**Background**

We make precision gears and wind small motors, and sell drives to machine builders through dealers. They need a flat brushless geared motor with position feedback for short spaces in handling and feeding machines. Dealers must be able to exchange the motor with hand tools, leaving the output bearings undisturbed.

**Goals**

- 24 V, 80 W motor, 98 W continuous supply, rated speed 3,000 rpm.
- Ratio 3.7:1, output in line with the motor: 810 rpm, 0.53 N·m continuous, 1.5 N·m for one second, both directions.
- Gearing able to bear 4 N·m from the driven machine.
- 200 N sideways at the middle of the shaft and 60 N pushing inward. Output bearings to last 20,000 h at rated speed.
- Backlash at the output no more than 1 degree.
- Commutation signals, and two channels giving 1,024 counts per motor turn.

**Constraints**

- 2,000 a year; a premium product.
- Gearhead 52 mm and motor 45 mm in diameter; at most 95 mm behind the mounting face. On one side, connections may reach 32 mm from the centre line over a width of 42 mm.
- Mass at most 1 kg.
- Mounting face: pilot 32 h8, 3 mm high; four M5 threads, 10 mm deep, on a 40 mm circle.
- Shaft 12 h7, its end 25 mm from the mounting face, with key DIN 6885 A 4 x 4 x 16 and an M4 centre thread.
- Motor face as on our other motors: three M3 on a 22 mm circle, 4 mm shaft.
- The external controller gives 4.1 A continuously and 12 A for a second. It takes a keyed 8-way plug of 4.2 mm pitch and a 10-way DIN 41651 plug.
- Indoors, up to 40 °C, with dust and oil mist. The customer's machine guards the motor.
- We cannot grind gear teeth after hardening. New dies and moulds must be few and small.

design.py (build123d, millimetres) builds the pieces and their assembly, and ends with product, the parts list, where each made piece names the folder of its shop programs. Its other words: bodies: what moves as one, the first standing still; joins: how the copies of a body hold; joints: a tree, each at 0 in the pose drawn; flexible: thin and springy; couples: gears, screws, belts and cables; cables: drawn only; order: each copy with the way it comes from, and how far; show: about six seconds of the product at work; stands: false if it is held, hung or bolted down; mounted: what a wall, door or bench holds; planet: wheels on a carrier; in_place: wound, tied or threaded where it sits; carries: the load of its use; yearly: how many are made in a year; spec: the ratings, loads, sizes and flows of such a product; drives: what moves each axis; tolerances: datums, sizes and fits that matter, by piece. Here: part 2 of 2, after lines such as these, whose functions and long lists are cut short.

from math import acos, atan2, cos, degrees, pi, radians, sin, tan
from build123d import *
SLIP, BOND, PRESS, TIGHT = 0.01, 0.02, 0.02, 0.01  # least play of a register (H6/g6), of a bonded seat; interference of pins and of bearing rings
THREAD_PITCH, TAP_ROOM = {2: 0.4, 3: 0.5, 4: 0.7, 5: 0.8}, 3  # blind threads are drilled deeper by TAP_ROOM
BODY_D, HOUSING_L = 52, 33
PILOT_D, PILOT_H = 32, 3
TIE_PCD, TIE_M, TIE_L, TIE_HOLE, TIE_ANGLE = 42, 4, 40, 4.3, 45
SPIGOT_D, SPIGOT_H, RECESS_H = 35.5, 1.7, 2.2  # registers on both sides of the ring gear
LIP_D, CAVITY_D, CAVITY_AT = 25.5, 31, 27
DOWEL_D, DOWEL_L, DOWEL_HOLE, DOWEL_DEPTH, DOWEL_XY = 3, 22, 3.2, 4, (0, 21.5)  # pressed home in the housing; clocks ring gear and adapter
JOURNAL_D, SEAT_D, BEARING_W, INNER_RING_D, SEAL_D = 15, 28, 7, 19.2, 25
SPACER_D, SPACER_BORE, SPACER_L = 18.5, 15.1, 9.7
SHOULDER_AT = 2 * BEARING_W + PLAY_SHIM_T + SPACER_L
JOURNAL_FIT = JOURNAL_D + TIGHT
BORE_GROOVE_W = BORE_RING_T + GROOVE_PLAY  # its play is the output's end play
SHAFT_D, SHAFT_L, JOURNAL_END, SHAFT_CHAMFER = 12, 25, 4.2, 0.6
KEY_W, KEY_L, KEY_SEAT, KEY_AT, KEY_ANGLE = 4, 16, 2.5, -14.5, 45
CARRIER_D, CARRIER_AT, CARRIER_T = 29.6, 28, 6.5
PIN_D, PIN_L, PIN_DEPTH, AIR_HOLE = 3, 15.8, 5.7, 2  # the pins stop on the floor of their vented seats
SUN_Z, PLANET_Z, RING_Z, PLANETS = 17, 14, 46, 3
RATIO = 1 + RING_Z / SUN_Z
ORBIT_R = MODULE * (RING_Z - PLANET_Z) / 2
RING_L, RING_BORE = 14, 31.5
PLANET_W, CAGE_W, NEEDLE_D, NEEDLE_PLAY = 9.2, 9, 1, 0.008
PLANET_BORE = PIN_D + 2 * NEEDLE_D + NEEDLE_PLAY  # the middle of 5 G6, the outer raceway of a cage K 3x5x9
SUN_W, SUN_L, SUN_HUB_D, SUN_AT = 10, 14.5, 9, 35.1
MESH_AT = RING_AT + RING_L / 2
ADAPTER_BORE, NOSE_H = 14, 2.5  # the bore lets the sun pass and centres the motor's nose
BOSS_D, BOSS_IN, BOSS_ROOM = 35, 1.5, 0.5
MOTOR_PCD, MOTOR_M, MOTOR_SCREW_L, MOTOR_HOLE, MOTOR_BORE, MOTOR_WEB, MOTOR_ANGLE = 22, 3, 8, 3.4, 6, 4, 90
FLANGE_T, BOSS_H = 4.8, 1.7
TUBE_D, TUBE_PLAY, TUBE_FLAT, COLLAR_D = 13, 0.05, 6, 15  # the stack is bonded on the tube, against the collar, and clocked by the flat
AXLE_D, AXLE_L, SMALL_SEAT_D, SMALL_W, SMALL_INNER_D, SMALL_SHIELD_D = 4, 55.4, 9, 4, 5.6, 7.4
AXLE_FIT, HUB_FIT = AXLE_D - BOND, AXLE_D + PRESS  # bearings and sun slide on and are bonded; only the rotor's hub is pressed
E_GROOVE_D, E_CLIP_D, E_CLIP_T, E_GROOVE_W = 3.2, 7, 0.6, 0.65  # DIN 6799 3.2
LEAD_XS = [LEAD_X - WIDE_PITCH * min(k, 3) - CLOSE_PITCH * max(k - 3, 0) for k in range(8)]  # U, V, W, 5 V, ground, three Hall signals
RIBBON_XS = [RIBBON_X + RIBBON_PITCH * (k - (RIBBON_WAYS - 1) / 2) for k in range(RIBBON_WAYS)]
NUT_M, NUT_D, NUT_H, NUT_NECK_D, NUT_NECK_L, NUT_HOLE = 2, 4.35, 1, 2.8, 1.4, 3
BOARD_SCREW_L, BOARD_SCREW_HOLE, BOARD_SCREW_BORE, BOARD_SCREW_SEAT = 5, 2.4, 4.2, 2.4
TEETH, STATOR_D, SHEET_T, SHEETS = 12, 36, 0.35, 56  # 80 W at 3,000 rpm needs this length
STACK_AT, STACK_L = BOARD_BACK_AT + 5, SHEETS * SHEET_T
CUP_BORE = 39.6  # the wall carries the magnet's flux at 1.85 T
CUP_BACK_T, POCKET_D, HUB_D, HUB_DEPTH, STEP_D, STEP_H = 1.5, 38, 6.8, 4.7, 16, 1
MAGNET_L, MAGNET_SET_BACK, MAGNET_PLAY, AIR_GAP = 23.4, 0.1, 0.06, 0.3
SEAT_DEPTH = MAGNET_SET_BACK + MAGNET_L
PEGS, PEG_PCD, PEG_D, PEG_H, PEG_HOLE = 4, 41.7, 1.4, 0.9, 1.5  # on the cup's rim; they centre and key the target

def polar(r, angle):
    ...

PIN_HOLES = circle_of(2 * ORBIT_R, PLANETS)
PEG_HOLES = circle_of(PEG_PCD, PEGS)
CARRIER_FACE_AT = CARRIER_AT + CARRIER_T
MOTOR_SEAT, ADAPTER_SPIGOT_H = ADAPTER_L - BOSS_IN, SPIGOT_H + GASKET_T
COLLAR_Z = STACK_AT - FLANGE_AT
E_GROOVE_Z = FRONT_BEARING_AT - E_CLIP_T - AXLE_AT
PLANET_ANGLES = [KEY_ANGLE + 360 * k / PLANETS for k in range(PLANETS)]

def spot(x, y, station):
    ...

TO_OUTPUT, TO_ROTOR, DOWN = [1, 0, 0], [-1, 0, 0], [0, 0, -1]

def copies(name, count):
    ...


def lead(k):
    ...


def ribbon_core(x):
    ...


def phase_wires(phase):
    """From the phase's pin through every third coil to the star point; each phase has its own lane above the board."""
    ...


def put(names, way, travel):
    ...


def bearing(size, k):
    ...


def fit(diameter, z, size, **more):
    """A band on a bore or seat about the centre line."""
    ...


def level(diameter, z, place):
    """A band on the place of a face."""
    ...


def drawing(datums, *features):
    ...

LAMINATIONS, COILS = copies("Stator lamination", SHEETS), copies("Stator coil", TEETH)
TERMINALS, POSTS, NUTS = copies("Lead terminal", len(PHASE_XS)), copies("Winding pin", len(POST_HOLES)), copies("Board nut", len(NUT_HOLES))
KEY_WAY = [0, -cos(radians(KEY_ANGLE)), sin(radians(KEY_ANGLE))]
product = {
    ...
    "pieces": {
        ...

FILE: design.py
        "E-clip": {"bought": "DIN6799 3.2"},
        "Housing screw, thread lock": {"bought": f"ISO4762 M{TIE_M}x{TIE_L}"},
        "Motor screw, thread lock": {"bought": f"ISO4762 M{MOTOR_M}x{MOTOR_SCREW_L}"},
        "Board screw, thread lock": {"bought": f"ISO4762 M{NUT_M}x{BOARD_SCREW_L}"},
        "Board nut": {"bought": "surface-mount nut M2, Wuerth WA-SMSI 9774010243", "material": "free-cutting steel 11SMnPb30", "finish": "tin",
                      "threads": [{"male": False, "d": NUT_M, "pitch": THREAD_PITCH[NUT_M], "from": [0, 0, -NUT_NECK_L], "to": [0, 0, NUT_H]}]},
        "Winding pin": {"bought": "knurled solder terminal pin 1.0 with collar, 12 A", "material": "brass C360", "finish": "tin"},
        "Rotor magnet ring": {"bought": f"sintered NdFeB ring magnet N35SH {CUP_BORE}x{STATOR_D + 2 * AIR_GAP}x{MAGNET_L}, 16 radial poles, epoxy coated",
                              "material": "neodymium", "finish": "dark grey paint", "grams": 31},
        "Lead terminal": {"bought": "board-in crimp terminal with insulation grip, 1.0 pin, 7 A", "material": "brass C260", "finish": "tin"},  # 7 A lasting; it bears the peak for its second
        "Hall lead connector": {"bought": "board-in crimp connector with housing, 5 ways, 2.0 pitch, 2 A", "material": "PA6", "finish": "grey plastic", "grams": 0.3},
        "Ribbon connector": {"bought": "ribbon transition connector, 10 ways, 1.27 pitch, 1 A", "material": "PBT-GF30", "finish": "grey plastic", "grams": 0.4},
        "Motor plug": {"bought": "keyed plug Molex Mini-Fit Jr 39-01-2080 with Plus HCS contacts, 8 ways, 9 A", "material": "PA6", "finish": "white plastic", "grams": 3},
        "Encoder plug": {"bought": "keyed IDC socket plug DIN 41651, 10 ways, 1 A", "material": "PBT-GF30", "finish": "grey plastic", "grams": 1.5},
    },
    "bodies": {
        "frame": ["Bearing housing-1"],
        "output": ["Output shaft-1", "Key-1", "Shim-1", "Shaft circlip-1", "Bearing spacer-1", "End play shim-1", "Carrier thrust washer-1",
                   *copies("Output bearing inner ring", 2), *copies("Planet pin", PLANETS)],
        "rotor": ["Rotor cup-1", "Rotor magnet ring-1", "Encoder target-1", "Motor shaft-1", "E-clip-1", "Sun pinion-1",
                  *copies("Motor bearing inner ring", 2)],
        **{f"planet {k}": [f"Planet gear-{k}", f"Needle cage-{k}"] for k in range(1, PLANETS + 1)},
    },
    "joins": [
        *[[ring, "Output shaft-1", "press"] for ring in copies("Output bearing inner ring", 2)],
        *[[pin, "Output shaft-1", "press"] for pin in copies("Planet pin", PLANETS)],
        ["Key-1", "Output shaft-1", "press"],
        ["Shaft circlip-1", "Output shaft-1", "snap"],
        ["Bore retaining ring-1", "Bearing housing-1", "snap"],
        ["Dowel-1", "Bearing housing-1", "press"],
        ["Motor bearing outer ring-2", "Motor flange-1", "glue"],
        *[[a, b, "glue"] for a, b in zip(LAMINATIONS, LAMINATIONS[1:])],  # bonding varnish
        *[[sheet, "Motor flange-1", "glue"] for sheet in LAMINATIONS[3:]],  # retaining compound for 180 C, past the tube's relief
        ["Stator insulator-1", LAMINATIONS[0], "glue"],  # impregnating varnish
        ["Stator insulator-2", LAMINATIONS[-1], "glue"],
        *[[coil, "Stator insulator-1", "glue"] for coil in COILS],
        *[[pin, "Stator insulator-1", "press"] for pin in POSTS],
        *[[part, "Sensor board-1", "solder"] for part in (*TERMINALS, *POSTS, *NUTS, "Hall lead connector-1", "Ribbon connector-1")],
        ["Motor shaft-1", "Rotor cup-1", "press"],
        *[[ring, "Motor shaft-1", "glue"] for ring in copies("Motor bearing inner ring", 2)],  # hub and E-clip take the preload
        ["Rotor magnet ring-1", "Rotor cup-1", "glue"],
        ["Encoder target-1", "Rotor cup-1", "glue"],  # on rim, pegs and the magnet's end
        ["Encoder target-1", "Rotor magnet ring-1", "glue"],
        ["E-clip-1", "Motor shaft-1", "snap"],
        ["Sun pinion-1", "Motor shaft-1", "glue"],
    ],
    "joints": [
        {"name": "output", "type": "hinge", "on": "frame", "moves": "output", "at": spot(0, 0, SHOULDER_AT / 2), "axis": TO_OUTPUT},
        {"name": "rotor", "type": "hinge", "on": "frame", "moves": "rotor", "at": spot(0, 0, STACK_AT), "axis": TO_OUTPUT},
        *[{"name": f"planet {k}", "type": "hinge", "on": "output", "moves": f"planet {k}", "at": spot(*polar(ORBIT_R, a), MESH_AT), "axis": TO_OUTPUT}
          for k, a in enumerate(PLANET_ANGLES, 1)],
    ],
    "couples": [
        *[{"follows": f"planet {k}", "drive": "output", "ratio": -RING_Z / PLANET_Z, "between": [f"Planet gear-{k}", "Ring gear-1"], "planet": True}
          for k in range(1, PLANETS + 1)],
        {"follows": "rotor", "drive": "output", "ratio": RATIO, "between": ["Sun pinion-1", "Planet gear-1"], "planet": True},
    ],
    "drives": [{"joint": "output", "by": [LAMINATIONS[SHEETS // 2], "Rotor magnet ring-1"], "rated": 0.53, "peak": 1.5, "speed": 810 * 6, "brake": False}],
    # The motor gives about 65 mN m/A, with 0.59 ohm between leads; gears and seals pass on about 85% of it.
    # The winding's 13 W leave through liners, stack and tube, 3.4 K/W to the flange: about 110 C at 4.1 A, bolted to a machine at 25 C.
    # 24 V, 4.1 A rated, 12 A for a second: from the external controller's bridge, which has the fuse, current limit and emergency stop;
    #     motor plug, leads 1 to 3 (AWG 18), phase tracks, winding pins, four coils a phase, star point on the board
    # 5 V, 0.02 A: from the controller by leads 4 and 5 to the three Hall latches; their outputs return by leads 6 to 8
    # 5 V, 0.1 A: from the controller by ribbon cores 2 and 3 to the encoder's front end, interpolator and line drivers; channels A and B return by cores 5 to 8
    # Both 5 V feeds and their grounds meet on the board. There is no brake and no fan.
    "cables": [*[lead(k) for k in range(len(LEAD_XS))], *[ribbon_core(x) for x in RIBBON_XS], *[wire for phase in range(3) for wire in phase_wires(phase)]],
    "order": [
        {"group": "stator", "steps": [
            {"put": LAMINATIONS[:1]},
            *[put(sheet, TO_ROTOR, 5) for sheet in LAMINATIONS[1:]],
            put("Stator insulator-1", TO_OUTPUT, 15),
            put("Stator insulator-2", TO_ROTOR, 15),
            put(POSTS, TO_OUTPUT, 10),
            *[{"put": [coil], "in_place": "wound"} for coil in COILS]]},  # the ends are wrapped on the pins and dip-soldered, then all is varnished
        {"group": "board", "steps": [
            {"put": ["Sensor board-1"]},
            put(NUTS, TO_ROTOR, 10),
            put(TERMINALS, TO_ROTOR, 10),
            put("Hall lead connector-1", TO_ROTOR, 10),
            put("Ribbon connector-1", TO_ROTOR, 10),
            put("@stator", TO_ROTOR, 15)]},  # its pins clock it to the Hall latches and are soldered on the board's bare front
        {"group": "rotor", "steps": [
            {"put": ["Rotor cup-1"]},
            put("Motor shaft-1", TO_OUTPUT, 35),  # pressed home on the floor of the hub
            put("Rotor magnet ring-1", TO_OUTPUT, 60),
            put("Encoder target-1", TO_OUTPUT, 35)]},
        {"group": "motor", "steps": [
            {"put": ["Motor flange-1"]},
            put(bearing("Motor", 2), TO_OUTPUT, 45),
            put("Insulating film-1", TO_ROTOR, 35),
            put("@board", TO_ROTOR, 40),
            put(copies("Board screw, thread lock", len(NUTS)), TO_OUTPUT, 15),  # before the stack's bond sets
            put("@rotor", TO_ROTOR, 60),
            put("Preload spring-1", TO_OUTPUT, 55),
            put(bearing("Motor", 1), TO_OUTPUT, 30),
            put("E-clip-1", [0, 1, 0], 30),
            put("Sun pinion-1", TO_OUTPUT, 25),  # twisted on until the hexagon drops in
            put("Adapter-1", TO_OUTPUT, 25),
            put(copies("Motor screw, thread lock", 3), TO_OUTPUT, 30)]},
        {"group": "carrier", "steps": [
            {"put": ["Output shaft-1"]},
            put(copies("Planet pin", PLANETS), TO_ROTOR, 15)]},
        {"put": ["Bearing housing-1"]},
        put("Dowel-1", TO_ROTOR, 10),
        put(bearing("Output", 2), TO_OUTPUT, 35),
        put("Bearing spacer-1", TO_OUTPUT, 25),
        put("End play shim-1", TO_OUTPUT, 15),
        put(bearing("Output", 1), TO_OUTPUT, 15),
        put("Bore retaining ring-1", TO_OUTPUT, 10),
        put("@carrier", TO_ROTOR, 65),  # against a sleeve on the front inner ring, so that no force passes the balls
        put("Shim-1", TO_OUTPUT, 30),
        put("Shaft circlip-1", TO_OUTPUT, 30),
        put("Carrier thrust washer-1", TO_ROTOR, 15),
        put("Ring gear-1", TO_ROTOR, 20),
        put(copies("Needle cage", PLANETS), TO_ROTOR, 20),
        put(copies("Planet gear", PLANETS), TO_ROTOR, 20),  # greased for life
        put("Rear thrust washer-1", TO_ROTOR, 10),
        put("Gasket-1", TO_ROTOR, 10),
        put("@motor", TO_ROTOR, 25),
        put(copies("Housing screw, thread lock", 4), TO_OUTPUT, 85),
        put("Key-1", KEY_WAY, 30),
        put(["Motor plug-1", "Encoder plug-1"], TO_ROTOR, 30),  # they come on their cables, with terminals and connectors
    ],
    "show": [
        {"move": {"output": 720}, "seconds": 3},
        {"move": {"output": 630}, "seconds": 0.7},
        {"move": {"output": 540}, "seconds": 0.7},
        {"move": {"output": 0}, "seconds": 2},
    ],
    "stands": False,
    "mounted": ["Bearing housing-1"],
    "carries": [{"on": ["Output shaft-1"], "newtons": 200}],
    # Registers, seats and pins together put the sun 0.135 off centre at worst, 0.05 as a rule. The planets stay 0.25 or more off the housing's spigot.
    "tolerances": {
        "Bearing housing": drawing(
            [(TIE_PCD, HOUSING_L), (SEAT_D, SHOULDER_AT / 2)],
            fit(SEAT_D, SHOULDER_AT / 2, "H7", ra=0.8), fit(SPIGOT_D - SLIP, HOUSING_L + SPIGOT_H / 2, "h6", position=0.025), fit(PILOT_D, -PILOT_H / 2, "h8", position=0.03),
            level(SEAT_D - 1, SHOULDER_AT, 0.05), level(SEAT_D + 1, -BORE_GROOVE_W, 0.05), level(CAVITY_D + 2, HOUSING_L + SPIGOT_H, 0.05),
            {"at": [*DOWEL_XY, HOUSING_L - DOWEL_DEPTH / 2], "size": "H7", "position": 0.1}),
        "Output shaft": drawing(
            [(JOURNAL_FIT, SHOULDER_AT / 2), (JOURNAL_D + 2, SHOULDER_AT)],
            fit(JOURNAL_FIT, SHOULDER_AT / 2, "h5", ra=0.4), fit(SHAFT_D, KEY_AT, "h7", position=0.02, ra=0.8), level(CARRIER_D - 2, CARRIER_FACE_AT, 0.05),
            *[{"at": [x, y, CARRIER_FACE_AT - PIN_DEPTH / 2], "size": "H7", "position": 0.04} for x, y in PIN_HOLES]),
        "Bearing spacer": drawing([(SPACER_D - 2, 0)], level(SPACER_D - 2, SPACER_L, 0.05)),
        "Ring gear": drawing(
            [(TIE_PCD, 0), (SPIGOT_D, RECESS_H / 2)],
            fit(SPIGOT_D, RECESS_H / 2, "H6"), fit(SPIGOT_D, RING_L - RECESS_H / 2, "H6", position=0.01),
            level(TIE_PCD, RING_L, 0.05), level(SPIGOT_D - 0.5, RING_L - RECESS_H, 0.05)),
        "Planet gear": drawing(
            [(PLANET_BORE, PLANET_W / 2), (PLANET_BORE + 2, 0)],
            fit(PLANET_BORE, PLANET_W / 2, "JS6", ra=0.2), level(PLANET_BORE + 2, PLANET_W, 0.05)),
        "Sun pinion": drawing([(AXLE_D, SUN_W), (AXLE_D + 2, 0)], fit(AXLE_D, SUN_W, "H6", ra=0.8)),
        "Adapter": drawing(
            [(TIE_PCD, 0), (SPIGOT_D - SLIP, -SPIGOT_H / 2)],
            fit(SPIGOT_D - SLIP, -SPIGOT_H / 2, "h6"), fit(ADAPTER_BORE, MOTOR_SEAT - NOSE_H / 2, "H6", position=0.02),
            level(MOTOR_PCD, -ADAPTER_SPIGOT_H, 0.05), level(MOTOR_PCD, MOTOR_SEAT, 0.05)),
        "Motor flange": drawing(
            [(BOSS_D - 4, 0), (ADAPTER_BORE - SLIP, -NOSE_H / 2)],
            fit(ADAPTER_BORE - SLIP, -NOSE_H / 2, "h6"), fit(SMALL_SEAT_D + BOND, FLANGE_T, [-0.015, 0], position=0.01, ra=0.8),
            fit(TUBE_D - TUBE_PLAY, COLLAR_Z + STACK_L / 2, "h7", position=0.03), level(BOSS_D, FLANGE_T, 0.05), level(COLLAR_D - 1, COLLAR_Z, 0.05)),
        "Motor shaft": drawing(
            [(AXLE_FIT, AXLE_L / 2), (AXLE_D / 2, AXLE_L)],
            fit(AXLE_FIT, AXLE_L / 2, [0, 0.005], ra=0.4), fit(HUB_FIT, AXLE_L - HUB_DEPTH / 2, [0, 0.005], ra=0.4),
            level((E_GROOVE_D + AXLE_FIT) / 2, E_GROOVE_Z, 0.1)),
        "Rotor cup": drawing(
            [(HUB_D - 1, SEAT_DEPTH), (AXLE_D, SEAT_DEPTH + HUB_DEPTH / 2)],
            fit(AXLE_D, SEAT_DEPTH + HUB_DEPTH / 2, "H7"), fit(CUP_BORE, SEAT_DEPTH / 2, "H8", position=0.03), level(AXLE_D - 1, SEAT_DEPTH + HUB_DEPTH, 0.05),
            *[{"at": [x, y, -PEG_H / 2], "d": PEG_D, "size": "h11", "position": 0.05} for x, y in PEG_HOLES]),
    },
    "spec": {"grams": 980, "volts": 24, "watts": 98, "rpm": 3000, "mates": [["Bearing housing-1", "PCD 40"]],
             "loads": [{"on": "Output shaft-1", "newtons": 200, "way": DOWN, "at": spot(0, 0, -SHAFT_L / 2)},
                       {"on": "Output shaft-1", "newtons": 60, "way": TO_ROTOR, "at": spot(0, 0, -SHAFT_L)},
                       {"joint": "output", "newton_metres": 4}]},
}
